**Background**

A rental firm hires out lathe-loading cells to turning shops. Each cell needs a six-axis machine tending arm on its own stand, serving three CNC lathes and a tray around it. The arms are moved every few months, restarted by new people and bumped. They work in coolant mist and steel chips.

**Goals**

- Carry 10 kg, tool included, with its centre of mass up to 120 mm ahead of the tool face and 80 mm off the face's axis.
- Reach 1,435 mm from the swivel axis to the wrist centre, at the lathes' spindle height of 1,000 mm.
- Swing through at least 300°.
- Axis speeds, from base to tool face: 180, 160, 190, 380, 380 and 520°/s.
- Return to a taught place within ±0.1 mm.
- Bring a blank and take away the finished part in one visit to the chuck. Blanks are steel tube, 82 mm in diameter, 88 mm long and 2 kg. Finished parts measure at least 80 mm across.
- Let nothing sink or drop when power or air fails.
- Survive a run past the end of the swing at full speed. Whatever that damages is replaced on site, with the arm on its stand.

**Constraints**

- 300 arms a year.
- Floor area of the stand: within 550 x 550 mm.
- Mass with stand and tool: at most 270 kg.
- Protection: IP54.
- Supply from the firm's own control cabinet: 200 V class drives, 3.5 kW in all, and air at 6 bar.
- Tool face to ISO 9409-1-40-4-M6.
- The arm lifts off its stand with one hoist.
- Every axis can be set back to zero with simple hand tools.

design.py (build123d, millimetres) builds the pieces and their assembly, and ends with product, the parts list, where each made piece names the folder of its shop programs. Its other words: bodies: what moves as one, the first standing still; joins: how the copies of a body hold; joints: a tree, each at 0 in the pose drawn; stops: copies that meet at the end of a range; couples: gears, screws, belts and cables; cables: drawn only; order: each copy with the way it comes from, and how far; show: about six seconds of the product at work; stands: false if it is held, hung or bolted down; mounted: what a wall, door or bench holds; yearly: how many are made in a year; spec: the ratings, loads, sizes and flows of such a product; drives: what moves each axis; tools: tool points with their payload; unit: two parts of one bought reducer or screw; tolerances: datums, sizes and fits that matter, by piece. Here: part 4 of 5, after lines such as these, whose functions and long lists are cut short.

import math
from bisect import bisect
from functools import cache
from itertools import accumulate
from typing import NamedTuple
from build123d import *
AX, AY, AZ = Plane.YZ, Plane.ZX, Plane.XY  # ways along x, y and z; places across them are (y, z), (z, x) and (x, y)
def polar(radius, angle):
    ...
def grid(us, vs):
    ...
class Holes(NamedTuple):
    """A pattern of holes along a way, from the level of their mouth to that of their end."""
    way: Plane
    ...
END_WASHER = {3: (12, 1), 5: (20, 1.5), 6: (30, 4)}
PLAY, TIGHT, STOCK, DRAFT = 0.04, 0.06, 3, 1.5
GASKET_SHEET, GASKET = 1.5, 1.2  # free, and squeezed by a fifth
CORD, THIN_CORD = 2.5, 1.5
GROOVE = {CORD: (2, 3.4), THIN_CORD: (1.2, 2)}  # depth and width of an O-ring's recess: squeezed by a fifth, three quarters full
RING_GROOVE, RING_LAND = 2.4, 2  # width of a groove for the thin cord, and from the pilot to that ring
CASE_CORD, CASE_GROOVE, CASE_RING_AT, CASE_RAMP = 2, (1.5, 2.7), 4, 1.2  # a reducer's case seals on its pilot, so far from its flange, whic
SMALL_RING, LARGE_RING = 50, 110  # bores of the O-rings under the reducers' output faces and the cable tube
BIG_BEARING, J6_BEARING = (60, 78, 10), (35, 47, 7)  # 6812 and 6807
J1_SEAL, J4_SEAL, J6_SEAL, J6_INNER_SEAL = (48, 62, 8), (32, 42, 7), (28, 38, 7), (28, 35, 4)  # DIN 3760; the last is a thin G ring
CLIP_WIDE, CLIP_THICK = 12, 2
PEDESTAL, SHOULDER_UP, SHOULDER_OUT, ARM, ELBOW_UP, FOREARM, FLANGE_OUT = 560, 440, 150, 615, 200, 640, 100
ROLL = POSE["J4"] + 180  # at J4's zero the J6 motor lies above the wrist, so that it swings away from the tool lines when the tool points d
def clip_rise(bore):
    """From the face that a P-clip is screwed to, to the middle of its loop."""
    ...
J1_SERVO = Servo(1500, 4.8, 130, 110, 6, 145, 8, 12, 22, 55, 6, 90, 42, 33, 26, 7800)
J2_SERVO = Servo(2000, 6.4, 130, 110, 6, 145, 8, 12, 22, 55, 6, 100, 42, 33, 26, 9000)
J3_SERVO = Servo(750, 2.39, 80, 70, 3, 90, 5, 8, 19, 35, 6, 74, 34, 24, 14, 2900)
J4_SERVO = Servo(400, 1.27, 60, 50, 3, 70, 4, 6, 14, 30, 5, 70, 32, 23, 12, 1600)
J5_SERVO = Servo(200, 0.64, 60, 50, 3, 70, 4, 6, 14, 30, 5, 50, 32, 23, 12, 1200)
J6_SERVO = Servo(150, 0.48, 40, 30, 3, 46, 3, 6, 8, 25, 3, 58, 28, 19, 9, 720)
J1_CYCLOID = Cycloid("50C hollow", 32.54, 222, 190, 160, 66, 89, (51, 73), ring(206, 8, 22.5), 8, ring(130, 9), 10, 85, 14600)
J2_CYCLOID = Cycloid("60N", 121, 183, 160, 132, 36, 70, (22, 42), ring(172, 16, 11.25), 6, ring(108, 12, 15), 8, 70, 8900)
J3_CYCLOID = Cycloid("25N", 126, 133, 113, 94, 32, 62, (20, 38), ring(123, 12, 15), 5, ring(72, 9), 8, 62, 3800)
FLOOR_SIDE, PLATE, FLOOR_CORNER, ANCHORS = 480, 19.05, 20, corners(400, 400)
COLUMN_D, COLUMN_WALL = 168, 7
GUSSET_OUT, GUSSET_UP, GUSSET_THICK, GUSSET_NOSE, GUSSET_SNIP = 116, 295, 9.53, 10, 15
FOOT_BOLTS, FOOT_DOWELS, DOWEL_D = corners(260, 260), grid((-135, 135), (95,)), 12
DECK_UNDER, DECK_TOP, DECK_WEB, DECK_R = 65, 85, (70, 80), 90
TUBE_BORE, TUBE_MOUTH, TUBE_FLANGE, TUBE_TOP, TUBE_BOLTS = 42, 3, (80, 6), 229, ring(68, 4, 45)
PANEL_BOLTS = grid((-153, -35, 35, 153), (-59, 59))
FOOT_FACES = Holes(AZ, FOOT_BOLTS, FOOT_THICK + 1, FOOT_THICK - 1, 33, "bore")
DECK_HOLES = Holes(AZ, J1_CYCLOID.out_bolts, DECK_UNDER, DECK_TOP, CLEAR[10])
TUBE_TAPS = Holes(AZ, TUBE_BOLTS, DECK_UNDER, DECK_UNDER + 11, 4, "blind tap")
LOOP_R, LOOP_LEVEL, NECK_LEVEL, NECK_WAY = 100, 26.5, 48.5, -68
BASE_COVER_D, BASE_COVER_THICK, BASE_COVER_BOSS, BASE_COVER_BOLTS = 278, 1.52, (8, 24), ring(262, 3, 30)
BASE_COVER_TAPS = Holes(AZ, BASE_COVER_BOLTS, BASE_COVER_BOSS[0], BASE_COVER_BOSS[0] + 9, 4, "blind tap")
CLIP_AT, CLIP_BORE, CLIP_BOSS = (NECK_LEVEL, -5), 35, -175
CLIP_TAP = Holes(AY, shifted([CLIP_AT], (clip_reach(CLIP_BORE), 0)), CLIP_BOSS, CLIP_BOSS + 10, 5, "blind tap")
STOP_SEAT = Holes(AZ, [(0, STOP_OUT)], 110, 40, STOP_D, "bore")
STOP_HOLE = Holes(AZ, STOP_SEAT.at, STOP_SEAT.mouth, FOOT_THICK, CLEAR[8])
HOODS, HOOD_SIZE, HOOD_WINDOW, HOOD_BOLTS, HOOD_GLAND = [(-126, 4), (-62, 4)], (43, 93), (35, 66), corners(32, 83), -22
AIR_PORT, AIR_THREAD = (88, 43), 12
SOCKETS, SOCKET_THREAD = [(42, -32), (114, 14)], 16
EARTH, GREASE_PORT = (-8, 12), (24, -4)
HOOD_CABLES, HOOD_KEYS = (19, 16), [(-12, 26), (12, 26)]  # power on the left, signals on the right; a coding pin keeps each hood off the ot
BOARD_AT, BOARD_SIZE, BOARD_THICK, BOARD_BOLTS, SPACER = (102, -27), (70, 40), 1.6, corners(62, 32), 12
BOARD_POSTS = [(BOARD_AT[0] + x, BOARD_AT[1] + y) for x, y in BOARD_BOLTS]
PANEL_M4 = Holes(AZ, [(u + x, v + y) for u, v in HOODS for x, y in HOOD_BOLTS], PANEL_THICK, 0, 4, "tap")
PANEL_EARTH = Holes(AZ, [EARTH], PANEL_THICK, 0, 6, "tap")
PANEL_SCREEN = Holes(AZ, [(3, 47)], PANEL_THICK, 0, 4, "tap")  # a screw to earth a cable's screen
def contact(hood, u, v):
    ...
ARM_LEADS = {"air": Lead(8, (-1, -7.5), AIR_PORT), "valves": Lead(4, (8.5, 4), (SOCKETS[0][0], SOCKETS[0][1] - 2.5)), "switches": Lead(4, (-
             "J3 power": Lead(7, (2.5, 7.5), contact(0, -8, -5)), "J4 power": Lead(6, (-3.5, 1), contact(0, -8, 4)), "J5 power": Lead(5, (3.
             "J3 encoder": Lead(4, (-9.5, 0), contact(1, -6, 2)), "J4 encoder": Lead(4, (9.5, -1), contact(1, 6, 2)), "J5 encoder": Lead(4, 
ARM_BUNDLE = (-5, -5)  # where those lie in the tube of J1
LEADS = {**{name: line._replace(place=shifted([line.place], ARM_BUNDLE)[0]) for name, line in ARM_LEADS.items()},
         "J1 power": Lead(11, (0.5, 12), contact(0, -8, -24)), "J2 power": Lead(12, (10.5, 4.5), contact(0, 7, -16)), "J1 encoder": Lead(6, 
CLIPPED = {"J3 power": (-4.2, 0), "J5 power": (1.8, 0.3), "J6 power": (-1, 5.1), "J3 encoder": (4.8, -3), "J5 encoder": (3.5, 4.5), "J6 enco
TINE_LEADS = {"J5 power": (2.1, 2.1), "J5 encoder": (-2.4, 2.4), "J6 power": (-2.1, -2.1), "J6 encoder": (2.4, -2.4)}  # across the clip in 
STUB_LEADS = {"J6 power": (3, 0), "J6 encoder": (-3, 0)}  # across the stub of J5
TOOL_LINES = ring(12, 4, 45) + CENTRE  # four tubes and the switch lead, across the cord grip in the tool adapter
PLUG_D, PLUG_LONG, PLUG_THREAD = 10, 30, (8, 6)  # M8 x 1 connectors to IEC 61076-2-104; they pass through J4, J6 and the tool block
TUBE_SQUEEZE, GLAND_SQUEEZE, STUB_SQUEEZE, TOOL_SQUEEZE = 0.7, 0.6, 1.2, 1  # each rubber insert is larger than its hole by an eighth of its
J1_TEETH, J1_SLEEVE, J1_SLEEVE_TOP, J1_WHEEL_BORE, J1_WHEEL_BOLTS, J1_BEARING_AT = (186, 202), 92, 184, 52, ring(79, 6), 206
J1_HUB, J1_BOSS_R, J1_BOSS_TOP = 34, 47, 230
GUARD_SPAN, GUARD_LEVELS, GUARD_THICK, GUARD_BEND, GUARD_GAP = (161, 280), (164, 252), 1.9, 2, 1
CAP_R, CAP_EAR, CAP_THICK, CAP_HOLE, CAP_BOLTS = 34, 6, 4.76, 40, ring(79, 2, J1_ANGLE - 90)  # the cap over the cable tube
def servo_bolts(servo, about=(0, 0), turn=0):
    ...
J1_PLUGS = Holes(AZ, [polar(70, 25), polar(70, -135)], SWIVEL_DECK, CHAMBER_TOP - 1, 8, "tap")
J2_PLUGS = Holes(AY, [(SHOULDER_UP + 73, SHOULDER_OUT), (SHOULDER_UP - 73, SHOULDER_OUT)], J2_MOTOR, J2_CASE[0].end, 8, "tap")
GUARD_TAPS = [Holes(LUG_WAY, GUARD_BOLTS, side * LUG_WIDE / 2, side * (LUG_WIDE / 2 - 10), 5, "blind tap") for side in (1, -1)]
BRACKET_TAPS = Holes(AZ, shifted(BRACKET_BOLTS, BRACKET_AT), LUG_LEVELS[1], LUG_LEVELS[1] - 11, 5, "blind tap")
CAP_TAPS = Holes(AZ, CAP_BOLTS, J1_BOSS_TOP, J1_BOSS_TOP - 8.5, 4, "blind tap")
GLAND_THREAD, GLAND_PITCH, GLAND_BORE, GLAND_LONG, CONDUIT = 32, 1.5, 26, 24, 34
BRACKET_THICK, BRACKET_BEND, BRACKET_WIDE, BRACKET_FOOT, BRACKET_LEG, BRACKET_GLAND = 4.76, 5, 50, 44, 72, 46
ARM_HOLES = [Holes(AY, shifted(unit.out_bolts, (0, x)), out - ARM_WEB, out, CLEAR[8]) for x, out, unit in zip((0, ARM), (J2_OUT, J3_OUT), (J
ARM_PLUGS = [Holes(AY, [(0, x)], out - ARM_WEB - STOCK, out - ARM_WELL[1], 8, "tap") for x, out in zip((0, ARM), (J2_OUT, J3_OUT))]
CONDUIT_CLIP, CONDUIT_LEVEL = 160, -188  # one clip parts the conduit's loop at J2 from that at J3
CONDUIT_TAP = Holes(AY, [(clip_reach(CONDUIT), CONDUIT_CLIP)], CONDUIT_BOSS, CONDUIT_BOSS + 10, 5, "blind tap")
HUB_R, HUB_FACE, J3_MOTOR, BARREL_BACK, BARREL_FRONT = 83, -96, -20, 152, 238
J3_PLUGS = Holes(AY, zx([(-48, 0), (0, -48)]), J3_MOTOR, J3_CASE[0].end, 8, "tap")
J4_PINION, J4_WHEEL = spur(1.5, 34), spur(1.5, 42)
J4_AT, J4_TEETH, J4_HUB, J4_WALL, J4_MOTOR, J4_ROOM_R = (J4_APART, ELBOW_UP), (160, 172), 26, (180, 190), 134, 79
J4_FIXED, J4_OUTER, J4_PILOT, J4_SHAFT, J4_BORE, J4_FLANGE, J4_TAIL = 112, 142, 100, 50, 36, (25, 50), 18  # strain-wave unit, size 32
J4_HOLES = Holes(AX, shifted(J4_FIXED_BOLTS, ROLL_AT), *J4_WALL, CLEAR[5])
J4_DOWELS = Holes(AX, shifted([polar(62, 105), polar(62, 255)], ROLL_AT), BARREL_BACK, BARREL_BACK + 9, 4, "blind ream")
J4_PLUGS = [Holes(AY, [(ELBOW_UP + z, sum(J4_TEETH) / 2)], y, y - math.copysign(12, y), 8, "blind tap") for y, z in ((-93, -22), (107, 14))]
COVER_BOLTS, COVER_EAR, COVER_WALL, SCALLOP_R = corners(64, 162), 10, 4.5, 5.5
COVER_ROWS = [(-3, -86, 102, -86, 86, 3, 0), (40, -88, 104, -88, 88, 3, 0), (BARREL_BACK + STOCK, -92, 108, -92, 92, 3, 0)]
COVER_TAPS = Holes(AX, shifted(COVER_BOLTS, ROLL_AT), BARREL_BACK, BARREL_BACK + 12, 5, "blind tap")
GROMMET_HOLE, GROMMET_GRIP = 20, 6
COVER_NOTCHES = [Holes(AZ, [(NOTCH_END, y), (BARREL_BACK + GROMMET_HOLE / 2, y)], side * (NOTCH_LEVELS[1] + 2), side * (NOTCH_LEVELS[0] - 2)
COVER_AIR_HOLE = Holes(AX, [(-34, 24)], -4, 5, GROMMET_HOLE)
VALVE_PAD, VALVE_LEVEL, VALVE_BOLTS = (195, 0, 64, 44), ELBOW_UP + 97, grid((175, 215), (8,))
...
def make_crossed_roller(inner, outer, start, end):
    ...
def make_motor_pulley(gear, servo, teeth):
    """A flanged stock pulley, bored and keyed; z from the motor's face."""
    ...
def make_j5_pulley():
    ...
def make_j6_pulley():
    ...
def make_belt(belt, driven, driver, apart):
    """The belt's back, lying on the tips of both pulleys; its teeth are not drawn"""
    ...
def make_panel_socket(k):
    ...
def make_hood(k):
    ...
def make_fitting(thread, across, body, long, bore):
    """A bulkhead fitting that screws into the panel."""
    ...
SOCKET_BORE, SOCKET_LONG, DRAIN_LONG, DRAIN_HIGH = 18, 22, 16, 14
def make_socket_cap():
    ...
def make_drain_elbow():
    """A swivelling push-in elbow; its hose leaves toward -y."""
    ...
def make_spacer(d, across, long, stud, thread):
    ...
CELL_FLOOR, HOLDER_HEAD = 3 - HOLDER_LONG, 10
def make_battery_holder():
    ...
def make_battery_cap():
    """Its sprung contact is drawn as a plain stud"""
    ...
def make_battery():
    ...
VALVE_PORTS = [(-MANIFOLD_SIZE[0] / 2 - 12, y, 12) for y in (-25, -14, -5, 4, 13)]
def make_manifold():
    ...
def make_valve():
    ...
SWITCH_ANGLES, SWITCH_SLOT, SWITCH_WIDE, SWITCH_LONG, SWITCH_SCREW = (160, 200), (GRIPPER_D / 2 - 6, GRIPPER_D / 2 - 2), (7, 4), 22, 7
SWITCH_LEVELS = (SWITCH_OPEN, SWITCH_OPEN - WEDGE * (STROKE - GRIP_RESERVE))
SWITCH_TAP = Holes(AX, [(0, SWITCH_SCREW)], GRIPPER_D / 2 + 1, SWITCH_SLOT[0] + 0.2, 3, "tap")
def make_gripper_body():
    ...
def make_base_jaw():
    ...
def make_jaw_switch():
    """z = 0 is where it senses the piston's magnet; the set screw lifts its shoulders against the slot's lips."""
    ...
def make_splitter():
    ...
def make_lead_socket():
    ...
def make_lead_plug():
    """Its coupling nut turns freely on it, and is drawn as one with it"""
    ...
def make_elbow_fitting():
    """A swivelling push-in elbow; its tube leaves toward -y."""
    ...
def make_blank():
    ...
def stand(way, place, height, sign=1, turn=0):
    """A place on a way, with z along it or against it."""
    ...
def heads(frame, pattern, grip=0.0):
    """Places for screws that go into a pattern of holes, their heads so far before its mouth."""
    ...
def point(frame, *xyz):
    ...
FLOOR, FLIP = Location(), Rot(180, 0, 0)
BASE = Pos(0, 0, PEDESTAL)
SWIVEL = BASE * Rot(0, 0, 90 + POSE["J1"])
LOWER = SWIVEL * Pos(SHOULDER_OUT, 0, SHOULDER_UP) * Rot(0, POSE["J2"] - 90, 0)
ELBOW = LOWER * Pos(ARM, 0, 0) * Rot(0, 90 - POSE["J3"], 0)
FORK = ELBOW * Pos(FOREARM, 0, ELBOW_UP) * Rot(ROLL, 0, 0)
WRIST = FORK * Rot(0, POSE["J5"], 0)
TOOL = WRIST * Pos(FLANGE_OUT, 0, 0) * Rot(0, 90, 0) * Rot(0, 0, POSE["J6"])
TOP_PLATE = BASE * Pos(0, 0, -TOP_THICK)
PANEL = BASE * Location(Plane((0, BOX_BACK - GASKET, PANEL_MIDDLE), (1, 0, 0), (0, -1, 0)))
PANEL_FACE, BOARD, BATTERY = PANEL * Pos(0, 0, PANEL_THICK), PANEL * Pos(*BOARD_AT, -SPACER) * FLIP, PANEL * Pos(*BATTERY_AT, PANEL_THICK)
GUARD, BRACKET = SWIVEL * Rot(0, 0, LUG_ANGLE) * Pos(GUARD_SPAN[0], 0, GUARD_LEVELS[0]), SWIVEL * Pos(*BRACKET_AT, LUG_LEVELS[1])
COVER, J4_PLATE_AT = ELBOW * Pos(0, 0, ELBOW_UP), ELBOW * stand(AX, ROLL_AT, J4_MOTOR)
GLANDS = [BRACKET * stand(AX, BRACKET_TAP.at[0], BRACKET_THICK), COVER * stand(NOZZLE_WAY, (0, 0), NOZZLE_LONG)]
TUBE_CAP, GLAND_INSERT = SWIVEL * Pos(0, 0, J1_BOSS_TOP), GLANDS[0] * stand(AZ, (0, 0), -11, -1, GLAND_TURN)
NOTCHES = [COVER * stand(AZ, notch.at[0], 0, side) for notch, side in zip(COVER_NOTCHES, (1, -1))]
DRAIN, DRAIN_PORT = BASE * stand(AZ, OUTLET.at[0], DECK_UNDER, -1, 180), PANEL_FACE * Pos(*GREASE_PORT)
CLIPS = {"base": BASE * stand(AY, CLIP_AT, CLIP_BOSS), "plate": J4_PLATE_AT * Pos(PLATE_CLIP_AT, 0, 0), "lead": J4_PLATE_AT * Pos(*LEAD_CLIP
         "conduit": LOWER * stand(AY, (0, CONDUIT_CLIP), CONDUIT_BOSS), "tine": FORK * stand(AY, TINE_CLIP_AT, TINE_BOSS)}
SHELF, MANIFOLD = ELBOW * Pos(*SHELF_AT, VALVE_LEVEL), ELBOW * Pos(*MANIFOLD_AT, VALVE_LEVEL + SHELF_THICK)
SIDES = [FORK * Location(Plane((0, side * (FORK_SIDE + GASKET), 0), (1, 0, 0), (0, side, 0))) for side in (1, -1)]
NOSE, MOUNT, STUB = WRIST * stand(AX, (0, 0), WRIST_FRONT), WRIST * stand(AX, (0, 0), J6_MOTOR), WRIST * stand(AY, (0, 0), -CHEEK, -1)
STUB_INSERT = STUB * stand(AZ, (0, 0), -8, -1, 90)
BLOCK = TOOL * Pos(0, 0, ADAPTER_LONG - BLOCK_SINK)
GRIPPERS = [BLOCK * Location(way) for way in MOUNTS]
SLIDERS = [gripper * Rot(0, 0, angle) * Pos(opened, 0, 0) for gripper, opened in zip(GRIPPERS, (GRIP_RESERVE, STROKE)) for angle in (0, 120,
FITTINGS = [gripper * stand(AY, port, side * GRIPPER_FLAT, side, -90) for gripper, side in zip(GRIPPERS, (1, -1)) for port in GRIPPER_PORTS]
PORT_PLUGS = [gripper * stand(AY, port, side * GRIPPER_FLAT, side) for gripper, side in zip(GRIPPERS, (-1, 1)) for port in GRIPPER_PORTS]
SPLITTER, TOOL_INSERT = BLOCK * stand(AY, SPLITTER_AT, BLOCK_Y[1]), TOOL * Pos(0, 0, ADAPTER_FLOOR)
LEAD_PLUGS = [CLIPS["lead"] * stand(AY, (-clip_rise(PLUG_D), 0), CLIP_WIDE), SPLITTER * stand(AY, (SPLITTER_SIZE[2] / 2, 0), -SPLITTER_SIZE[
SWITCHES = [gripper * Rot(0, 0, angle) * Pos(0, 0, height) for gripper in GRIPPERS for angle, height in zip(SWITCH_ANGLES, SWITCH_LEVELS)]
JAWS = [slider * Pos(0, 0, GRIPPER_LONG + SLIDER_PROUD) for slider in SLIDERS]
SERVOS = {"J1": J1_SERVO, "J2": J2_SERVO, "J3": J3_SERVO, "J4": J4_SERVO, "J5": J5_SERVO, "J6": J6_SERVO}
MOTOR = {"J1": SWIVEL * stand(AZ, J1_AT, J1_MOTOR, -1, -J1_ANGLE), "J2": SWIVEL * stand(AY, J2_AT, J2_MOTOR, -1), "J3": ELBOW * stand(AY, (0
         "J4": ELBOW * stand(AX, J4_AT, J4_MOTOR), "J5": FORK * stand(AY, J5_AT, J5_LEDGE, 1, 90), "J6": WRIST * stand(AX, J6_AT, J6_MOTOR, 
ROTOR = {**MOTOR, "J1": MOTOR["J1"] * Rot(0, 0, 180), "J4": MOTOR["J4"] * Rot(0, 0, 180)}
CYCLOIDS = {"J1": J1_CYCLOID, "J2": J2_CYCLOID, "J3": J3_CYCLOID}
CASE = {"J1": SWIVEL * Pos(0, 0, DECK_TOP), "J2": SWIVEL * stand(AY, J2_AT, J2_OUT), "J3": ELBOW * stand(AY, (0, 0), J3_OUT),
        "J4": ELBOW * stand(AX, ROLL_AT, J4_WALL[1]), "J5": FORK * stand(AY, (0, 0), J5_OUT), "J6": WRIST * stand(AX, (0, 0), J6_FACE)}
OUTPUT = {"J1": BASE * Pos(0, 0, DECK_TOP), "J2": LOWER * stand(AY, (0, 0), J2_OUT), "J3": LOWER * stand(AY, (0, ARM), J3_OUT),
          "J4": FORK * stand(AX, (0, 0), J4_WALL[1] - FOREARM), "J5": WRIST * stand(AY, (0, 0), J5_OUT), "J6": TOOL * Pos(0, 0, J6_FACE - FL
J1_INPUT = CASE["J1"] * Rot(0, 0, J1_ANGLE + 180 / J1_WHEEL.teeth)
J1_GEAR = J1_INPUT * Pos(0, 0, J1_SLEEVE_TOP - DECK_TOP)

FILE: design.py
J4_INPUT = CASE["J4"] * Rot(0, 0, 180 / J4_WHEEL.teeth)
J4_GEAR = J4_INPUT * Pos(0, 0, J4_TEETH[0] - J4_WALL[1])
BIG_BEARINGS = [SWIVEL * Pos(0, 0, J1_BEARING_AT), FORK * stand(AY, (0, 0), STUB_BEARING_AT)]
J6_BEARINGS = [WRIST * stand(AX, (0, 0), J6_JOURNAL[0] + k * J6_BEARING[2]) for k in (0, 1)]
WASHER_AT = {"J1": ROTOR["J1"] * Pos(0, 0, J1_PINION_TEETH[1]), **{j: ROTOR[j] * Pos(0, 0, SERVOS[j].reach + 0.5) for j in ("J4", "J5", "J6")}, "J5 input": CASE["J5"] * Pos(0, 0, J5_REACH + 0.5)}

SET_SCREWS = [place for pattern in J6_SET_SCREWS for place in heads(WRIST * stand(AX, (0, 0), 0), pattern._replace(mouth=(J6_CAM_SEAT - PLAY) / 2 + 4))]
SWITCH_SCREWS = [switch * stand(AX, SWITCH_TAP.at[0], SWITCH_SLOT[0] + 4) for switch in SWITCHES]
EARTH_BEHIND = PANEL * Pos(*EARTH) * FLIP
DOWELS = heads(ELBOW, J4_DOWELS, -8) + heads(WRIST, WRIST_DOWELS, -7) + heads(TOOL, ADAPTER_DOWEL, -7) + [place for mount in BLOCK_MOUNTS for place in heads(BLOCK, mount[2], -7)]
GREASE_PLUGS = (heads(SWIVEL, J1_PLUGS, -1.5) + heads(SWIVEL, J2_PLUGS) + heads(ELBOW, J3_PLUGS) + heads(LOWER, ARM_PLUGS[0]) + heads(LOWER, ARM_PLUGS[1])
                + heads(ELBOW, J4_PLUGS[0], -2) + heads(ELBOW, J4_PLUGS[1], -2) + [DRAIN_PORT * Pos(0, 0, DRAIN_LONG)])
M4_WASHERS = heads(FORK, J5_PLATE_TAPS, J5_PLATE_THICK) + heads(NOSE, POST_HOLES)
M5_WASHERS = heads(WRIST, CHEEK_HOLES._replace(mouth=CHEEK_HOLES.end, end=J5_OUT))


def motor_screws(joint):
    return heads(MOTOR[joint], Holes(AZ, servo_bolts(SERVOS[joint]), -SERVOS[joint].flange, 0, 0))


def case_screws(joint):
    return heads(CASE[joint], Holes(AZ, CYCLOIDS[joint].case_bolts, *CYCLOIDS[joint].flange, 0))


def on_face(frame, places, height):
    return [frame * Pos(*p, height) for p in places]


def o_ring(frame, face, into=1, cord=CORD):
    return frame * Pos(0, 0, face + into * GROOVE[cord][0] / 2)


def gasket(frame):
    """The place of a flat gasket under a face, drawn half as far into each face as it is squeezed."""
    return frame * Pos(0, 0, -(GASKET + GASKET_SHEET) / 2)


# Each set of ISO 4762 screws, class 12.9, all set with threadlocker: thread, length, the body that carries it, and its places.
SCREWS = {
    "J1 gear": (5, 20, "J1 gear", heads(J1_GEAR, J1_WHEEL_HOLES[1])),
    "J1 case": (8, 35, "swivel", case_screws("J1")),
    "J1 carrier": (10, 35, "base", heads(BASE, DECK_HOLES)),
    "tube": (4, 16, "base", heads(BASE, TUBE_TAPS, TUBE_FLANGE[1])),
    "clip": (5, 10, "base", heads(BASE, CLIP_TAP, CLIP_THICK)),
    "base cover": (4, 8, "base", heads(BASE, BASE_COVER_TAPS, BASE_COVER_THICK)),
    "stop pin": (8, 35, "base", [BASE * stand(AZ, STOP_HOLE.at[0], STOP_HOLE.end, -1)]),
    "tube cap": (4, 12, "swivel", heads(SWIVEL, CAP_TAPS, CAP_THICK)),
    "J1 pinion": (6, 20, "J1 rotor", [WASHER_AT["J1"] * Pos(0, 0, END_WASHER[6][1])]),
    "J1 motor": (8, 25, "swivel", motor_screws("J1")),
    "J2 case": (6, 35, "swivel", case_screws("J2")),
    "J2 motor": (8, 25, "swivel", motor_screws("J2")),
    "J2 input": (6, 25, "J2 rotor", [ROTOR["J2"] * Pos(0, 0, J2_SERVO.reach + 10)]),
    "J2 carrier": (8, 30, "lower arm", heads(LOWER, ARM_HOLES[0])),
    "J3 case": (5, 30, "elbow", case_screws("J3")),
    "J3 motor": (5, 20, "elbow", motor_screws("J3")),
    "J3 input": (6, 25, "J3 rotor", [ROTOR["J3"] * Pos(0, 0, J3_SERVO.reach + 10)]),
    "J3 carrier": (8, 30, "lower arm", heads(LOWER, ARM_HOLES[1])),
    "J4 output": (5, 35, "fork", heads(FORK, ROOT_TAPS, J4_FLANGE[1] - J4_FLANGE[0])),
    "J4 spline": (5, 20, "elbow", heads(ELBOW, J4_HOLES)),
    "J4 wheel": (3, 20, "J4 gear", heads(J4_GEAR, J4_WHEEL_HOLES)),
    "J4 motor": (4, 16, "elbow", motor_screws("J4")),
    "J4 pinion": (5, 12, "J4 rotor", [WASHER_AT["J4"] * Pos(0, 0, END_WASHER[5][1])]),
    "J4 plate": (4, 25, "elbow", heads(J4_PLATE_AT, J4_PLATE_HOLES)),
    "elbow cover": (5, 20, "elbow", heads(ELBOW, COVER_TAPS, COVER_EAR)),
    "shelf": (5, 16, "elbow", heads(ELBOW, VALVE_TAPS, SHELF_THICK)),
    "manifold": (4, 30, "elbow", on_face(MANIFOLD, MANIFOLD_BOLTS, MANIFOLD_SIZE[2])),
    "conduit clip": (5, 10, "lower arm", heads(LOWER, CONDUIT_TAP, CLIP_THICK)),
    "plate clip": (5, 10, "elbow", heads(J4_PLATE_AT, PLATE_CLIP_TAP, CLIP_THICK)),
    "lead clip": (5, 10, "elbow", heads(J4_PLATE_AT, LEAD_CLIP_TAP, CLIP_THICK)),
    "tine clip": (5, 10, "fork", heads(FORK, TINE_TAP, CLIP_THICK)),
    "guard": (5, 10, "swivel", [p for taps in GUARD_TAPS for p in heads(SWIVEL, taps, GUARD_THICK)]),
    "bracket": (5, 12, "swivel", heads(SWIVEL, BRACKET_TAPS, BRACKET_THICK)),
    "J5 case": (4, 16, "fork", heads(FORK, J5_TAPS, J5_FLANGE[1] - J5_FLANGE[0])),
    "J5 output": (5, 20, "wrist", [p * Pos(0, 0, 1) for p in M5_WASHERS]),
    "stub": (4, 25, "wrist", heads(STUB, STUB_HOLES)),
    "J5 motor": (4, 10, "fork", motor_screws("J5")),
    "J5 motor pulley": (5, 12, "J5 rotor", [WASHER_AT["J5"] * Pos(0, 0, END_WASHER[5][1])]),
    "J5 pulley": (5, 12, "J5 input", [WASHER_AT["J5 input"] * Pos(0, 0, END_WASHER[5][1])]),
    "J5 plate": (4, 12, "fork", [p * Pos(0, 0, 0.8) for p in M4_WASHERS[:4]]),
    "belt cover": (4, 12, "fork", on_face(SIDES[0], side_bolts(1), SIDE_EAR)),
    "cable cover": (4, 12, "fork", on_face(SIDES[1], side_bolts(-1), SIDE_EAR)),
    "J6 motor": (3, 10, "wrist", motor_screws("J6")),
    "J6 motor pulley": (3, 8, "J6 rotor", [WASHER_AT["J6"] * Pos(0, 0, END_WASHER[3][1])]),
    "J6 mount": (4, 25, "wrist", [p * Pos(0, 0, 0.8) for p in M4_WASHERS[4:]]),
    "bearing plate": (4, 20, "wrist", heads(NOSE, NOSE_HOLES[1])),
    "J6 ring": (4, 25, "wrist", on_face(CASE["J6"], J6_SHORT_BOLTS, J6_RING)),
    "J6 through": (4, 45, "wrist", on_face(CASE["J6"], J6_LONG_BOLTS, J6_RING)),
    "flange": (4, 12, "tool", heads(TOOL, FLANGE_HOLES[1])),
    "adapter": (6, 16, "tool", on_face(TOOL, TOOL_BOLTS, ADAPTER_FLOOR)),
    "block": (5, 70, "tool", heads(BLOCK, BLOCK_FRONT[1])),
    **{f"gripper {k + 1}": (5, 50, "tool", on_face(gripper, GRIPPER_BOLTS, GRIPPER_LONG - GRIPPER_SINK)) for k, gripper in enumerate(GRIPPERS)},
    **{f"jaw {k + 1}": (4, 16, f"jaw {k + 1}", heads(jaw, JAW_HOLES[1])) for k, jaw in enumerate(JAWS)},
    "splitter": (3, 20, "tool", heads(BLOCK, SPLITTER_TAPS, SPLITTER_SIZE[2])),
    "sockets": (4, 8, "base", heads(PANEL, PANEL_M4, 4)),
    "screen": (4, 8, "base", heads(PANEL, PANEL_SCREEN)),
    "earth": (6, 16, "base", heads(PANEL, PANEL_EARTH, 1.6)),
    "board": (3, 6, "base", on_face(BOARD, BOARD_BOLTS, BOARD_THICK)),
    "panel": (4, 12, "base", on_face(PANEL_FACE, PANEL_BOLTS, 0)),
}


def cap_screws(d, long):
    return [place * make_cap_screw(d, long) for size, length, _, places in SCREWS.values() if (size, length) == (d, long) for place in places]


def each(places, piece):
    return [place * piece for place in places]


def case_ring(joint):
    unit = CYCLOIDS[joint]
    return CASE[joint] * Pos(0, 0, unit.flange[1] + CASE_RING_AT) * make_o_ring(unit.ring_bore, CASE_CORD)


def main_bearings(joint):
    _, low, high, _ = cycloid_rooms(CYCLOIDS[joint])
    return each([CASE[joint] * Pos(0, 0, z) for z in (low[0], high[0])], make_main_bearing(CYCLOIDS[joint]))


def cycloid_discs(joint):
    unit = CYCLOIDS[joint]
    return each([OUTPUT[joint] * Pos(0, 0, cycloid_rooms(unit)[1][1] + k * disc_thick(unit)) * Rot(0, 0, 120 * k) for k in (0, 1)], make_cycloid_disc(unit))


if __name__ == "__main__":
    assembly = Compound(children=[
        FLOOR * make_floor_plate(),  # Floor plate-1
        Pos(0, 0, PLATE) * make_column(),  # Column-1
        *each([Rot(0, 0, 90 * k) * Pos(COLUMN_D / 2, GUSSET_THICK / 2, PLATE) * Rot(90, 0, 0) for k in range(4)], make_gusset()),  # Gusset
        TOP_PLATE * make_top_plate(),  # Top plate-1
        *each(on_face(FLOOR, ANCHORS, PLATE), make_anchor()),  # Anchor
        *each(on_face(BASE, FOOT_DOWELS, -15), make_dowel(DOWEL_D, 30)),  # Base dowel
        BASE * make_base(),  # Base-1
        *each(on_face(BASE, FOOT_BOLTS, FOOT_FACES.end), make_washer(17, 30, 4)),  # Base washer
        *each(on_face(BASE, FOOT_BOLTS, FOOT_FACES.end + 4), make_hex_bolt(40)),  # Base bolt
        gasket(PANEL) * make_panel_gasket(),  # Panel gasket-1
        PANEL * make_connector_panel(),  # Connector panel-1
        PANEL_FACE * Pos(*HOODS[0]) * make_panel_socket(0),  # Panel socket-1
        PANEL_FACE * Pos(*HOODS[1]) * make_panel_socket(1),  # Signal socket-1
        PANEL_FACE * Pos(*HOODS[0]) * make_hood(0),  # Hood-1
        PANEL_FACE * Pos(*HOODS[1]) * make_hood(1),  # Signal hood-1
        PANEL_FACE * Pos(*AIR_PORT) * make_fitting(AIR_THREAD, 19, 16, 24, 8.2),  # Air fitting-1
        PANEL_FACE * Pos(*SOCKETS[0]) * make_fitting(SOCKET_THREAD, 27, 24, SOCKET_LONG, SOCKET_BORE - 2),  # Round socket-1
        PANEL_FACE * Pos(*SOCKETS[1]) * make_fitting(SOCKET_THREAD, 27, 24, SOCKET_LONG, SOCKET_BORE),  # Brake socket-1
        PANEL_FACE * Pos(*SOCKETS[1], SOCKET_LONG) * make_socket_cap(),  # Socket cap-1
        DRAIN_PORT * make_fitting(AIR_THREAD, 17, 13, DRAIN_LONG, 8),  # Drain fitting-1
        DRAIN * make_drain_elbow(),  # Drain elbow-1
        *each([PANEL_FACE * Pos(*EARTH), EARTH_BEHIND], make_washer(6.4, 12, 1.6)),  # Earth washer
        EARTH_BEHIND * Pos(0, 0, 1.6) * make_earth_nut(),  # Earth nut-1
        *each([p * FLIP for p in on_face(PANEL, BOARD_POSTS, 0)], make_spacer(3, 5.5, SPACER, 3, 7)),  # Board spacer
        BOARD * make_battery_board(),  # Battery board-1
        BATTERY * make_battery_holder(),  # Battery holder-1
        BATTERY * Pos(0, 0, CELL_FLOOR) * make_battery(),  # Battery-1
        BATTERY * make_battery_cap(),  # Battery cap-1
        BASE * Pos(0, 0, BASE_COVER_BOSS[0] - BASE_COVER_THICK) * make_base_cover(),  # Base cover-1
        CLIPS["base"] * make_clip(CLIP_BORE),  # Harness clip-1
        BASE * Pos(0, 0, DECK_UNDER) * make_j1_cable_tube(),  # J1 cable tube-1
        SWIVEL * make_swivel(),  # Swivel-1
        BASE * Pos(*STOP_SEAT.at[0], STOP_SEAT.end) * make_stop_pin(),  # Stop pin-1
        TUBE_CAP * make_tube_cap(),  # Tube cap-1
        TUBE_CAP * Pos(0, 0, CAP_THICK) * make_insert(CAP_HOLE, CAP_THICK + 3, TUBE_SQUEEZE, [line[:2] for line in LEADS.values()]),  # Tube insert-1
        J1_INPUT * make_j1_input_sleeve(),  # J1 input sleeve-1
        J1_GEAR * make_j1_centre_gear(),  # J1 centre gear-1
        ROTOR["J1"] * make_j1_pinion(),  # J1 pinion-1
        SWIVEL * stand(AZ, (0, 0), J1_BOSS_TOP, -1) * make_lip_seal(J1_SEAL),  # J1 seal-1
        *each(BIG_BEARINGS, make_inner_ring(BIG_BEARING)),  # Bearing 6812 inner ring
        *each(BIG_BEARINGS, make_outer_ring(BIG_BEARING)),  # Bearing 6812 outer ring
        GUARD * make_cable_guard(),  # Cable guard-1
        BRACKET * make_gland_bracket(),  # Gland bracket-1
        *each(GLANDS, make_gland()),  # Conduit gland
        GLAND_INSERT * make_insert(GLAND_BORE, 10, GLAND_SQUEEZE, [(d, (u, -v)) for d, (u, v), _ in ARM_LEADS.values()]),  # Gland insert-1
        *each(GREASE_PLUGS, make_grub(8, 8)),  # Grease plug
        ROTOR["J2"] * make_input_gear(J2_SERVO),  # J2 input gear-1
        LOWER * make_lower_arm(),  # Lower arm-1
        CLIPS["conduit"] * make_clip(CONDUIT),  # Conduit clip-1
        ROTOR["J3"] * make_input_gear(J3_SERVO),  # J3 input gear-1
        ELBOW * make_elbow_housing(),  # Elbow housing-1
        gasket(COVER * stand(AX, (0, 0), BARREL_BACK)) * make_elbow_gasket(),  # Elbow gasket-1
        COVER * make_elbow_cover(),  # Elbow cover-1
        COVER * stand(AX, COVER_AIR_HOLE.at[0], COVER_ROWS[0][0], -1) * make_grommet(GROMMET_HOLE, GROMMET_GRIP),  # Grommet-1
        *each(NOTCHES, make_slot_grommet()),  # Slot grommet
        SHELF * make_valve_shelf(),  # Valve shelf-1
        MANIFOLD * make_manifold(),  # Manifold-1
        *each(on_face(MANIFOLD, grid((-13, 13), (0,)), MANIFOLD_SIZE[2]), make_valve()),  # Solenoid valve
        J4_PLATE_AT * make_j4_motor_plate(),  # J4 motor plate-1
        J4_PLATE_AT * Pos(0, 0, J4_SEAL_AT) * make_lip_seal(J4_SEAL),  # J4 seal-1
        J4_PLATE_AT * make_bush(J4_SEAL, J4_SEAL_AT - 0.5, 46, J4_SLEEVE_BORE - 1),  # J4 bush-1
        CLIPS["plate"] * make_clip(PLATE_CLIP_BORE),  # Plate clip-1
        CLIPS["lead"] * make_clip(PLUG_D),  # Lead clip-1
        LEAD_PLUGS[0] * make_lead_socket(),  # Lead socket-1
        *each(DOWELS, make_dowel(4, 14)),  # Dowel
        ROTOR["J4"] * make_j4_pinion(),  # J4 pinion-1
        J4_GEAR * make_j4_wheel(),  # J4 wheel-1
        CASE["J4"] * make_j4_circular_spline(),  # J4 circular spline-1
        CASE["J4"] * make_crossed_roller(96, 113.8, 26, 38),  # J4 crossed roller bearing-1
        OUTPUT["J4"] * make_j4_flexspline(),  # J4 flexspline-1
        J4_INPUT * make_j4_wave_generator(),  # J4 wave generator-1
        FORK * stand(AX, (0, 0), FORK_ROOT + ROOT_WALL, -1) * make_j4_sleeve(),  # J4 sleeve-1
        FORK * make_fork(),  # Fork-1
        FORK * stand(AX, (0, 0), LINE_FACE) * make_grommet(LINE_HOLE, LINE_GRIP),  # Fork grommet-1
        *each([gasket(SIDES[0]), gasket(SIDES[1] * Pos(0, 0, -GASKET) * FLIP)], make_fork_gasket()),  # Fork gasket
        SIDES[0] * make_belt_cover(),  # Belt cover-1

        SIDES[1] * make_cable_cover(),  # Cable cover-1
        FORK * stand(AY, J5_AT, J5_LEDGE) * make_j5_motor_plate(),  # J5 motor plate-1
        ROTOR["J5"] * make_motor_pulley(J5_MOTOR_PULLEY, J5_SERVO, [y - J5_LEDGE for y in J5_TEETH]),  # J5 motor pulley-1
        FORK * stand(AY, (0, 0), sum(J5_TEETH) / 2) * make_belt(J5_BELT, J5_PULLEY, J5_MOTOR_PULLEY, J5_AT),  # J5 belt-1
        CASE["J5"] * make_j5_pulley(),  # J5 pulley-1
        CASE["J5"] * make_j5_circular_spline(),  # J5 circular spline-1
        CASE["J5"] * make_crossed_roller(50.1, 62, 5, 13),  # J5 crossed roller bearing-1
        OUTPUT["J5"] * make_j5_flexspline(),  # J5 flexspline-1
        *each(heads(WRIST, CHEEK_DOWELS, -WRIST_WEB), make_dowel(6, 16)),  # J5 dowel
        CASE["J5"] * make_j5_wave_generator(),  # J5 wave generator-1
        WRIST * make_wrist_body(),  # Wrist body-1
        STUB * make_stub_shaft(),  # Stub shaft-1
        STUB_INSERT * make_insert(STUB_BORE, 10, STUB_SQUEEZE, [(LEADS[name].d, place) for name, place in STUB_LEADS.items()]),  # Stub insert-1
        CLIPS["tine"] * make_clip(TINE_CLIP_BORE),  # Tine clip-1
        NOSE * make_bearing_plate(),  # Bearing plate-1
        *each(J6_BEARINGS, make_inner_ring(J6_BEARING)),  # Bearing 6807 inner ring
        *each(J6_BEARINGS, make_outer_ring(J6_BEARING)),  # Bearing 6807 outer ring
        WRIST * stand(AX, (0, 0), 0) * make_j6_shaft(),  # J6 shaft-1
        WRIST * stand(AX, (0, 0), 0) * make_j6_pulley(),  # J6 pulley-1
        *each(SET_SCREWS + SWITCH_SCREWS, make_grub(3, 4)),  # Set screw
        MOUNT * make_j6_motor_mount(),  # J6 motor mount-1
        ROTOR["J6"] * make_motor_pulley(J6_MOTOR_PULLEY, J6_SERVO, [x - J6_MOTOR for x in J6_TEETH]),  # J6 motor pulley-1
        WRIST * stand(AX, (0, 0), sum(J6_TEETH) / 2) * make_belt(J6_BELT, J6_PULLEY, J6_MOTOR_PULLEY, J6_AT),  # J6 belt-1
        CASE["J6"] * make_j6_flexspline(),  # J6 flexspline-1
        CASE["J6"] * make_crossed_roller(82.1, 92, 4, 14),  # J6 crossed roller bearing-1
        OUTPUT["J6"] * make_j6_circular_spline(),  # J6 circular spline-1
        CASE["J6"] * make_j6_wave_generator(),  # J6 wave generator-1
        CASE["J6"] * Pos(0, 0, J6_INNER_SEAL_AT) * make_lip_seal(J6_INNER_SEAL),  # J6 inner seal-1
        WRIST * stand(AX, (0, 0), J6_SEAL_SEAT.end, -1) * make_lip_seal(J6_SEAL),  # J6 seal-1
        WRIST * stand(AX, (0, 0), J6_SEAL_SEAT.mouth) * make_bush(J6_SEAL, J6_GAP_AT - J6_SEAL_SEAT.mouth - 0.5, 39.5, FLANGE_BORE - 1),  # J6 bush-1
        TOOL * Pos(0, 0, SLEEVE_SEAT - FLANGE_THICK - 2) * FLIP * make_j6_sleeve(),  # J6 sleeve-1
        TOOL * make_tool_flange(),  # Tool flange-1
        TOOL * Pos(*TOOL_PIN, -6) * make_dowel(6, 12),  # Flange pin-1
        TOOL * make_tool_adapter(),  # Tool adapter-1
        TOOL_INSERT * make_insert(FLANGE_BORE, ADAPTER_FLOOR - 1, TOOL_SQUEEZE, [(4, place) for place in TOOL_LINES], 2),  # Tool insert-1
        BLOCK * make_tool_block(),  # Tool block-1
        *each(GRIPPERS, make_gripper_body()),  # Gripper body
        *each(SLIDERS, make_base_jaw()),  # Gripper base jaw
        *each(SWITCHES, make_jaw_switch()),  # Jaw switch
        SPLITTER * make_splitter(),  # Switch splitter-1
        *each(LEAD_PLUGS, make_lead_plug()),  # Lead plug
        *each(FITTINGS, make_elbow_fitting()),  # Elbow fitting
        *each(PORT_PLUGS, make_grub(5, 4)),  # Port plug
        *each(JAWS, make_jaw()),  # Jaw
        GRIPPERS[0] * Pos(0, 0, GRIPPER_LONG + SLIDER_PROUD + JAW_BASE) * make_blank(),  # Blank-1
        WASHER_AT["J1"] * make_washer(6.4, *END_WASHER[6]),  # End washer 30-1
        *each([WASHER_AT[k] for k in ("J4", "J5", "J5 input")], make_washer(5.3, *END_WASHER[5])),  # End washer 20
        WASHER_AT["J6"] * make_washer(3.2, *END_WASHER[3]),  # End washer 12-1
        *each(M4_WASHERS, make_washer(4.3, 9, 0.8)),  # Washer M4
        *each(M5_WASHERS, make_washer(5.3, 10, 1)),  # Washer M5
        *each([o_ring(MOTOR["J1"], 0), o_ring(MOTOR["J2"], 0), o_ring(OUTPUT["J1"], 0, -1)], make_o_ring(LARGE_RING)),  # O-ring 110
        o_ring(MOTOR["J3"], 0, 1, THIN_CORD) * make_o_ring(J3_SERVO.pilot + 2 * RING_LAND, THIN_CORD),  # O-ring 74-1
        o_ring(MOTOR["J4"], 0, 1, THIN_CORD) * make_o_ring(J4_SERVO.pilot + 2 * RING_LAND, THIN_CORD),  # O-ring 54-1
        *each([o_ring(BASE, DECK_UNDER), o_ring(OUTPUT["J2"], 0, -1), o_ring(OUTPUT["J3"], 0, -1)], make_o_ring(SMALL_RING)),  # O-ring 50
        case_ring("J1"),  # O-ring 187x2-1
        CASE["J1"] * make_cycloid_case(J1_CYCLOID),  # J1 reducer case-1
        OUTPUT["J1"] * make_cycloid_carrier(J1_CYCLOID),  # J1 carrier-1
        *main_bearings("J1"),  # J1 main bearing
        *cycloid_discs("J1"),  # J1 cycloid disc
        case_ring("J2"),  # O-ring 157x2-1
        CASE["J2"] * make_cycloid_case(J2_CYCLOID),  # J2 reducer case-1
        OUTPUT["J2"] * make_cycloid_carrier(J2_CYCLOID),  # J2 carrier-1
        *main_bearings("J2"),  # J2 main bearing
        *cycloid_discs("J2"),  # J2 cycloid disc
        case_ring("J3"),  # O-ring 110x2-1
        CASE["J3"] * make_cycloid_case(J3_CYCLOID),  # J3 reducer case-1
        OUTPUT["J3"] * make_cycloid_carrier(J3_CYCLOID),  # J3 carrier-1
        *main_bearings("J3"),  # J3 main bearing
        *cycloid_discs("J3"),  # J3 cycloid disc
        MOTOR["J1"] * make_servo_stator(J1_SERVO),  # J1 stator-1
        ROTOR["J1"] * make_servo_rotor(J1_SERVO),  # J1 rotor-1
        MOTOR["J1"] * make_servo_brake(J1_SERVO),  # J1 brake-1
        MOTOR["J1"] * make_servo_encoder(J1_SERVO),  # J1 encoder-1
        MOTOR["J2"] * make_servo_stator(J2_SERVO),  # J2 stator-1
        ROTOR["J2"] * make_servo_rotor(J2_SERVO),  # J2 rotor-1
        MOTOR["J2"] * make_servo_brake(J2_SERVO),  # J2 brake-1
        MOTOR["J2"] * make_servo_encoder(J2_SERVO),  # J2 encoder-1
        MOTOR["J3"] * make_servo_stator(J3_SERVO),  # J3 stator-1
        ROTOR["J3"] * make_servo_rotor(J3_SERVO),  # J3 rotor-1
        MOTOR["J3"] * make_servo_brake(J3_SERVO),  # J3 brake-1
        MOTOR["J3"] * make_servo_encoder(J3_SERVO),  # J3 encoder-1
        MOTOR["J4"] * make_servo_stator(J4_SERVO),  # J4 stator-1
        ROTOR["J4"] * make_servo_rotor(J4_SERVO),  # J4 rotor-1
        MOTOR["J4"] * make_servo_brake(J4_SERVO),  # J4 brake-1
        MOTOR["J4"] * make_servo_encoder(J4_SERVO),  # J4 encoder-1
        MOTOR["J5"] * make_servo_stator(J5_SERVO),  # J5 stator-1
        ROTOR["J5"] * make_servo_rotor(J5_SERVO),  # J5 rotor-1
        MOTOR["J5"] * make_servo_brake(J5_SERVO),  # J5 brake-1
        MOTOR["J5"] * make_servo_encoder(J5_SERVO),  # J5 encoder-1
        MOTOR["J6"] * make_servo_stator(J6_SERVO),  # J6 stator-1
        ROTOR["J6"] * make_servo_rotor(J6_SERVO),  # J6 rotor-1
        MOTOR["J6"] * make_servo_brake(J6_SERVO),  # J6 brake-1
        MOTOR["J6"] * make_servo_encoder(J6_SERVO),  # J6 encoder-1
        *cap_screws(3, 6),  # Screw M3x6
        *cap_screws(3, 8),  # Screw M3x8
        *cap_screws(3, 10),  # Screw M3x10
        *cap_screws(3, 20),  # Screw M3x20
        *cap_screws(4, 8),  # Screw M4x8
        *cap_screws(4, 10),  # Screw M4x10
        *cap_screws(4, 12),  # Screw M4x12
        *cap_screws(4, 16),  # Screw M4x16
        *cap_screws(4, 20),  # Screw M4x20
        *cap_screws(4, 25),  # Screw M4x25
        *cap_screws(4, 30),  # Screw M4x30
        *cap_screws(4, 45),  # Screw M4x45
        *cap_screws(5, 10),  # Screw M5x10
        *cap_screws(5, 12),  # Screw M5x12
        *cap_screws(5, 16),  # Screw M5x16
        *cap_screws(5, 20),  # Screw M5x20
        *cap_screws(5, 30),  # Screw M5x30
        *cap_screws(5, 35),  # Screw M5x35
        *cap_screws(5, 50),  # Screw M5x50
        *cap_screws(5, 70),  # Screw M5x70
        *cap_screws(6, 16),  # Screw M6x16
        *cap_screws(6, 20),  # Screw M6x20
        *cap_screws(6, 25),  # Screw M6x25
        *cap_screws(6, 35),  # Screw M6x35
        *cap_screws(8, 25),  # Screw M8x25
        *cap_screws(8, 30),  # Screw M8x30
        *cap_screws(8, 35),  # Screw M8x35
        *cap_screws(10, 35),  # Screw M10x35
    ])


# ---------------------------------------------------------------- cables and air lines

def via(body, frame, *places, radius=None):
    return [(body, Vector(point(frame, *p)), radius) for p in places]


def cable(d, corners_on_way, finish="black rubber", bend=4.0):
    """A cable along straight runs, with a bend of so many diameters at each corner that has no radius of its own, or as wide as the runs allow."""
    bodies, points, radii = zip(*corners_on_way)
    runs = [b - a for a, b in zip(points, points[1:])]
    ways = [run.normalized() for run in runs]
    need = [0, *((radius or bend * d) * math.tan(math.radians(a.get_angle(b)) / 2) for a, b, radius in zip(ways, ways[1:], radii[1:])), 0]
    fits = [min(1, 0.999 * run.length / (a + b + 1e-9)) for run, a, b in zip(runs, need, need[1:])]
    through = [(bodies[0], points[0], ways[0])]
    for k in range(1, len(runs)):
        back = need[k] * min(fits[k - 1:k + 1])
        through += [(bodies[k], points[k] - ways[k - 1] * back, ways[k - 1]), (bodies[k], points[k] + ways[k] * back, ways[k])]
    through.append((bodies[-1], points[-1], ways[-1]))
    kept = [through[0], *(b for a, b in zip(through, through[1:-1]) if min((b[1] - a[1]).length, (b[1] - points[-1]).length) > d / 4), through[-1]]
    return {"d": d, "finish": finish, "through": [[body, [round(v, 2) for v in p], [round(v, 4) for v in way]] for body, p, way in kept]}


def lead(body, joint, encoder, straight):
    """The last run of a lead, into its plug on the motor."""
    x, y, z = plug_place(SERVOS[joint], encoder)
    return via(body, MOTOR[joint], (x, y, z + straight), (x, y, z))


def loom(way, across, place):
    """The corners of one line in a bundle that follows a way; its place is given in the frame across the way's start."""
    bodies, points, radii = zip(*way)
    runs, off = [(b - a).normalized() for a, b in zip(points, points[1:])], Vector(point(across, *place, 0)) - across.position
    found = [(bodies[0], points[0] + off, radii[0])]
    for body, corner, radius, a, b in zip(bodies[1:], points[1:], radii[1:], runs, runs[1:]):
        slide = off.dot(b) / (1 + a.dot(b))
        found.append((body, corner + off - a * slide, radius - off.dot((b - a * a.dot(b)).normalized())))
        off -= (a + b) * slide
    return found + [(bodies[-1], points[-1] + off, radii[-1])]


def behind_panel(place, depth, straight):
    return via("base", PANEL, (*place, -depth), (*place, -depth - straight))


def hanging_coil(k):
    """One of the two cables from the controller; its spare length hangs in loops before the column."""
    (x, y), out, d = HOODS[k], -262 - 20 * k, HOOD_CABLES[k]
    loops = [(-66, 410), (40, 300), (20, 60), (-125, 12), (-212, 160), (-170, 375), (-72, 462), (15, 305), (-5, 85), (-125, 50), (-185, 190), (-95, 312), (5, 235), (-20, 70), (-150, d / 2)]
    return cable(d, via("base", PANEL_FACE, (x, y + HOOD_GLAND, 76), (x, y + HOOD_GLAND, 150)) + via("base", FLOOR, (x + 6, -440, 520), *((u - 12 * k, out - 7 * n - 60 * (n == 0), z + 14 * k * (z > 12)) for n, (u, z) in enumerate(loops)),
                                                                                                      (-300, out - 110, d / 2)), bend=8)


CLIP_LINE, BOW_TOP, BOW_END, SQUEEZE, BUNDLE_BEND, EASY = CLIP_BOSS - clip_rise(CLIP_BORE), 125, 100, 0.92, 33, 200  # in the clip the lines touch
TRUNK_WAY = (via("base", BASE, (0, 0, 100), radius=EASY) + via("base", BASE, (0, 0, LOOP_LEVEL), radius=42) + via("base", BASE, (0, -92, LOOP_LEVEL), (LOOP_R, -92, LOOP_LEVEL), radius=49.5)
             + via("base", BASE, (LOOP_R, LOOP_R, LOOP_LEVEL), (-LOOP_R, LOOP_R, LOOP_LEVEL), radius=LOOP_R - 1) + via("base", BASE, (-LOOP_R, -24, LOOP_LEVEL), (NECK_WAY, -92, NECK_LEVEL), radius=70)
             + via("base", BASE, (NECK_WAY, CLIP_LINE, NECK_LEVEL), radius=48) + via("base", BASE, (BOW_END, CLIP_LINE, NECK_LEVEL), (BOW_END, CLIP_LINE, BOW_TOP), (0, CLIP_LINE, BOW_TOP), radius=38))
# From its clip the conduit runs free for 830 mm, through the arm's upper arch and in a bow to the gland. Over J3's whole range it need bend no tighter than R105, and stays off both castings.
ARCH_WAY = via("lower arm", LOWER, (435, CONDUIT_LEVEL, 0), (535, -225, -15), radius=106)
CONDUIT_WAY = (via("swivel", GLANDS[0], (0, 0, 42), radius=115) + via("swivel", SWIVEL, (104, -208, 284), (116, -204, 440), radius=115) + via("lower arm", LOWER, (100, CONDUIT_LEVEL, 0), radius=115)
               + ARCH_WAY + via("lower arm", LOWER, (550, -340, -150), radius=106) + via("elbow", LOWER, (680, -245, -230), radius=106) + via("elbow", GLANDS[1], (0, 0, 42), radius=106))
ARM_WAY = (via("swivel", SWIVEL, (*ARM_BUNDLE, TUBE_TOP - 15), radius=EASY) + via("swivel", SWIVEL, (*ARM_BUNDLE, 284), (-80, -62, 284), (-196, -66, 276), radius=BUNDLE_BEND)
           + via("swivel", GLANDS[0], (0, 0, -59), radius=BUNDLE_BEND) + CONDUIT_WAY)
# A turn inside the elbow cover lets it slide back over the lines.
SERVICE_LOOP = via("elbow", GLANDS[1], (0, 0, -56), radius=BUNDLE_BEND) + via("elbow", COVER, (46, -24, -58), (42, 12, -25), (46, 12, 35), (72, -28, 60), (123.8, -50, 44), (123.8, -50, 8), radius=BUNDLE_BEND)


def up_the_base(name):
    """From the panel, in a bow that lets it come away for service, through the clip and the neck, round the slack turn, and up the tube in J1."""
    d, place, start = LEADS[name]
    *trunk, top, (body, end, _) = loom(TRUNK_WAY, BASE, [SQUEEZE * v for v in place])
    if name == "air":  # its port lies over the bow's foot
        return behind_panel(start, 4, end.Y - PANEL.position.Y - 4) + trunk[::-1]
    return behind_panel(start, 9 if start[0] < 0 else 4, 38 if start[0] < 0 else 34) + [(body, Vector(start[0], end.Y, end.Z), None), top] + trunk[::-1]


def on_the_swivel(name, *places):
    """A lead of J1 or J2: out of the tube's cap, and by these corners to its plug."""
    d, place, _ = LEADS[name]
    joint, kind = name.split()
    return cable(d, up_the_base(name) + via("swivel", SWIVEL, (*place, TUBE_TOP - 15), radius=EASY) + via("swivel", SWIVEL, (*place, places[0]), *places[1:])
                 + lead("swivel", joint, kind == "encoder", 0)[1:], bend=3.1)


def up_the_arm(name, corners_of_loop):
    """Through the base, the swivel and the conduit, and so far round the loop in the elbow cover."""
    return up_the_base(name) + loom(ARM_WAY + SERVICE_LOOP, SWIVEL, ARM_LEADS[name].place)[:len(ARM_WAY) + corners_of_loop]


def past_the_clip(name, down):
    """All round the loop, and so far down from the clip on the J4 plate."""
    u, v = CLIPPED[name]
    return up_the_arm(name, len(SERVICE_LOOP) - 2) + via("elbow", CLIPS["plate"], *((u, z, v - clip_rise(PLATE_CLIP_BORE)) for z in (42, -down)))


def j3_lead(kind, side):
    name, (x, y) = f"J3 {kind}", COVER_NOTCHES[1].at[0]
    encoder = kind == "encoder"
    return cable(LEADS[name].d, past_the_clip(name, 54) + via("elbow", COVER, (x + side, y, -54)) + via("elbow", ELBOW, (x + side, y, 84), (24, 10, 74 + 8 * encoder)) + lead("elbow", "J3", encoder, 30 + 20 * encoder), bend=3.2)


def through_j4(k):
    """The k-th of the nine ways through the sleeve in J4, from its mouth to its end in the fork."""
    y, z = polar(9.5, 22.5 + 45 * k) if k < 8 else (0, 0)
    return (y, z), via("elbow", COVER, (J4_MOTOR + 6, y, z)) + via("fork", FORK * Rot(-ROLL, 0, 0), (FORK_ROOT + ROOT_WALL - 4, y, z))


def to_the_sleeve(name, k):
    (y, z), x = through_j4(k)[0], 90 - 4 * (k - 4)
    return past_the_clip(name, 30 + 2 * k) + via("elbow", COVER, (x, y - 4, -30 - 2 * k), (x, y, z))


def down_the_tine(name, k, z, past):
    """Through J4, out of the fork's root at the height z, and so far past the clip in the tine."""
    u, v = TINE_LEADS[name]
    rise = v - clip_rise(TINE_CLIP_BORE)
    return (to_the_sleeve(name, k) + through_j4(k)[1] + via("fork", FORK, (-362, -8, z), (-325, -40, z - 4), (-310, v - 85, z - 6))
            + via("fork", CLIPS["tine"], (u, -50, rise), radius=60) + via("fork", CLIPS["tine"], (u, past, rise)))


def j5_lead(kind, k):
    """Through the clip in the tine and back to the motor, so that its plug feels nothing of J4."""
    name, encoder = f"J5 {kind}", kind == "encoder"
    wider = 5 * encoder
    past, over = 30 + wider, 18 + wider
    back = via("fork", FORK, (TINE_CLIP_AT[1] + past, -80, over), (-347, -80, over), (-354 - wider, 36 + wider, 12))
    return cable(LEADS[name].d, down_the_tine(name, k, -12 - wider, past) + back + lead("fork", "J5", encoder, 23 + 38 * encoder), bend=3.2)


SLACK_TURN = (via("fork", CLIPS["tine"], (0, -50, -clip_rise(TINE_CLIP_BORE)), (0, 25, -clip_rise(TINE_CLIP_BORE)), radius=60) + via("fork", FORK, (SLACK_R, -89, -SLACK_R), (SLACK_R, -89, SLACK_R), radius=SLACK_R - 1)
              + via("fork", FORK, (-36, -89, SLACK_R + 2), (-36, -89, 0), radius=16) + via("fork", FORK, (0, -89, 0), (0, STUB_BEARING_AT, 0), radius=18.5))


def j6_lead(kind, k):
    """Along the tine to its clip, in a slack turn to the stub, and from the grip in that by a service turn to the motor: 240 mm, so that the motor is plugged in outside the wrist."""
    name, encoder = f"J6 {kind}", kind == "encoder"
    (side, _), y = STUB_LEADS[name], -32 if encoder else -26
    turn = via("wrist", WRIST, (side, y, 0), (-SERVICE_R, y, 0), (-SERVICE_R, y, SERVICE_R + 3), (SERVICE_R, y, SERVICE_R + 3), (SERVICE_R, y, -2))
    tine = down_the_tine(name, k, -side - 4, 25) + loom(SLACK_TURN, FORK * Rot(-90, 0, 0) * Rot(0, 90, 0), (side, 0))[2:-1]
    return cable(LEADS[name].d, tine + via("wrist", STUB_INSERT, (side, 0, -14), radius=EASY) + turn + lead("wrist", "J6", encoder, 26 + 34 * encoder), bend=3.1)


def coil_way(side):
    """One of the two braided sleeves: from the fork's grommet, in a coil through the window, and into the bush of J6."""
    apart, (across, up) = side * (COIL_SLEEVE + 0.4) / 2, COIL_SIZE
    turns = [(COIL_START - apart + COIL_PITCH * n / 6, COIL_AXIS + across * u, up * v) for n in range(1, 12) for u, v in [polar(1 / math.cos(math.radians(30)), 60 * n)]]
    return (via("fork", FORK, (WINDOW_END - 16, 0, apart), (LINE_FACE + 28 - apart, 0, apart), *turns, radius=3 * COIL_SLEEVE)
            + via("wrist", WRIST, (-80, apart, 0), (-20, apart, 0), radius=3 * COIL_SLEEVE))


def to_the_tool(k, slot):
    """From the sleeve in J4, through its braided sleeve and J6, to the cord grip in the tool adapter."""
    side, place = (1, polar(2, 180 * slot)) if slot < 2 else (-1, polar(2.3, 120 * slot))
    y, z = place[0], place[1] + side * COIL_SLEEVE / 2
    return (through_j4(k)[1] + via("fork", FORK, (-345, y, z - 7), (-304, y, z - 7)) + loom(coil_way(side), FORK * stand(AX, (0, 0), 0), place)
            + via("tool", TOOL_INSERT, (*TOOL_LINES[slot], -30), (*TOOL_LINES[slot], 20)))


def tool_line(k):
    """From a valve to one side of a gripper's piston."""
    x, y, z = VALVE_PORTS[4 - k]
    (across, up), (u, v) = through_j4(k)[0], polar(4.6, 108 - 72 * k)
    hole, high, side = COVER_NOTCHES[0].at[0], VALVE_LEVEL + SHELF_THICK + z + 3 * (k % 2), (-3, 3)[k % 2]
    exit_at = (lambda out: (0, out, BLOCK_HIGH / 2 + side)) if k < 2 else (lambda out: (-out, 0, BLOCK_HIGH / 2 + side))
    way = via("elbow", MANIFOLD, (x, y, z)) + via("elbow", ELBOW, (hole[0] + u, MANIFOLD_AT[1] + y, high), (hole[0] + u, v, high + 4), (hole[0] + u, v, ELBOW_UP + 60), (hole[0] + u, across, ELBOW_UP + up))
    return cable(4, way + to_the_tool(k, k) + via("tool", BLOCK, exit_at(4 * (-1) ** k), exit_at((BLOCK_Y[1], -BLOCK_X[0])[k // 2] + (10, 6)[k // 2])) + via("tool", FITTINGS[k], (0, -FITTING_LONG - 6, FITTING_HIGH), (0, -FITTING_LONG, FITTING_HIGH)), "black plastic")


def switch_lead(k):
    """From a jaw switch, down its slot and over the tool block's face to the splitter."""
    r, y, foot = SWITCH_SLOT[1], SPLITTER_INPUTS[k], SWITCH_LEVELS[k % 2]
    x, over = SPLITTER_SIZE[0] / 2, BLOCK_HIGH + 6 - SPLITTER_AT[0]
    return cable(2, via("tool", SWITCHES[k], (r, 0, -SWITCH_LONG / 2), (r, 0, 9 - foot), (r + 10, 0, -3 - foot)) + via("tool", SPLITTER, (over, y, -16), (over, y, SPLITTER_SIZE[2] / 2), (x + 4, y, SPLITTER_SIZE[2] / 2)), bend=3.2)

def tool_lead():
    """The switches' lead from the elbow to the tool, with a plug at each end. To take the tool off it is unplugged, and the four tubes are released from their fittings."""
    elbow = via("elbow", LEAD_PLUGS[0], (0, 0, PLUG_LONG), (0, 0, PLUG_LONG + 17)) + via("elbow", COVER, (94, 48, -42), (74, 0, -40), (74, 0, 0))
    block = via("tool", BLOCK, (0, 5, BLOCK_HIGH / 2), (BLOCK_X[0] - 15, 5, BLOCK_HIGH / 2)) + via("tool", LEAD_PLUGS[1], (0, 0, SPLITTER_AT[1] - SPLITTER_SIZE[1] / 2 - BLOCK_X[0] + 12), (0, 0, PLUG_LONG))
    return cable(LEADS["switches"].d, elbow + to_the_tool(8, 4) + block)


# The controller stands in its own cabinet, with six servo drivers, the brake relays, the 24 V supply and the stop circuit, which cuts the drivers and drops the brakes.
# Rail 200 V three-phase, from the drivers, left connector, then a power lead to each motor: J1 9 A (27 peak) on 1.5 mm2 and J2 12 A (36 peak) on 2.5 mm2, each phase on a 40 A contact;
# J3 4.4 A (13 peak) on 0.75 mm2 and two 10 A contacts a phase; J4 2.8 A (8.4 peak) on 0.5 mm2, J5 1.6 A and J6 1.3 A on 0.3 mm2, on one 10 A contact a phase.
# Rail 24 V 3.5 A, from the brake relays, right connector: the six brakes, by the brake cores across to a pair in each power lead.
# Rail 5 V 1 A, from the drivers, right connector: the six encoders, each by its own lead. Rail 3.6 V, from the battery through its board, keeps their counts.
# Rail 24 V 0.5 A, from the controller's inputs and outputs, lower round socket: two valves, and by the tool's lead and splitter four jaw switches.
# The upper round socket, coded otherwise and capped, takes only the brake release box, which has its own supply and a hold-to-run button for each axis.
# Air at 6 bar, the panel's fitting: the manifold, then two lines to each gripper. Earth: the left connector and the panel's stud, then a core in each power lead.
CABLES = [
    hanging_coil(0), hanging_coil(1),
    cable(8, via("base", PANEL_FACE, (*AIR_PORT, 10), (*AIR_PORT, 62)) + via("base", FLOOR, (62, -340, 540), (60, -268, 300), (60, -268, 4), (-300, -440, 4)), "black plastic"),  # shop air
    cable(7, via("base", PANEL_FACE, (*SOCKETS[0], 8), (*SOCKETS[0], 56)) + via("base", FLOOR, (42, -330, 480), (46, -256, 300), (46, -256, 3.5), (-300, -420, 3.5))),  # the controller's inputs and outputs
    cable(3, behind_panel(EARTH, 9.6, 20) + behind_panel(contact(0, 8, 26), 9, 21)[::-1], "#7a9a20 plastic"),  # earth
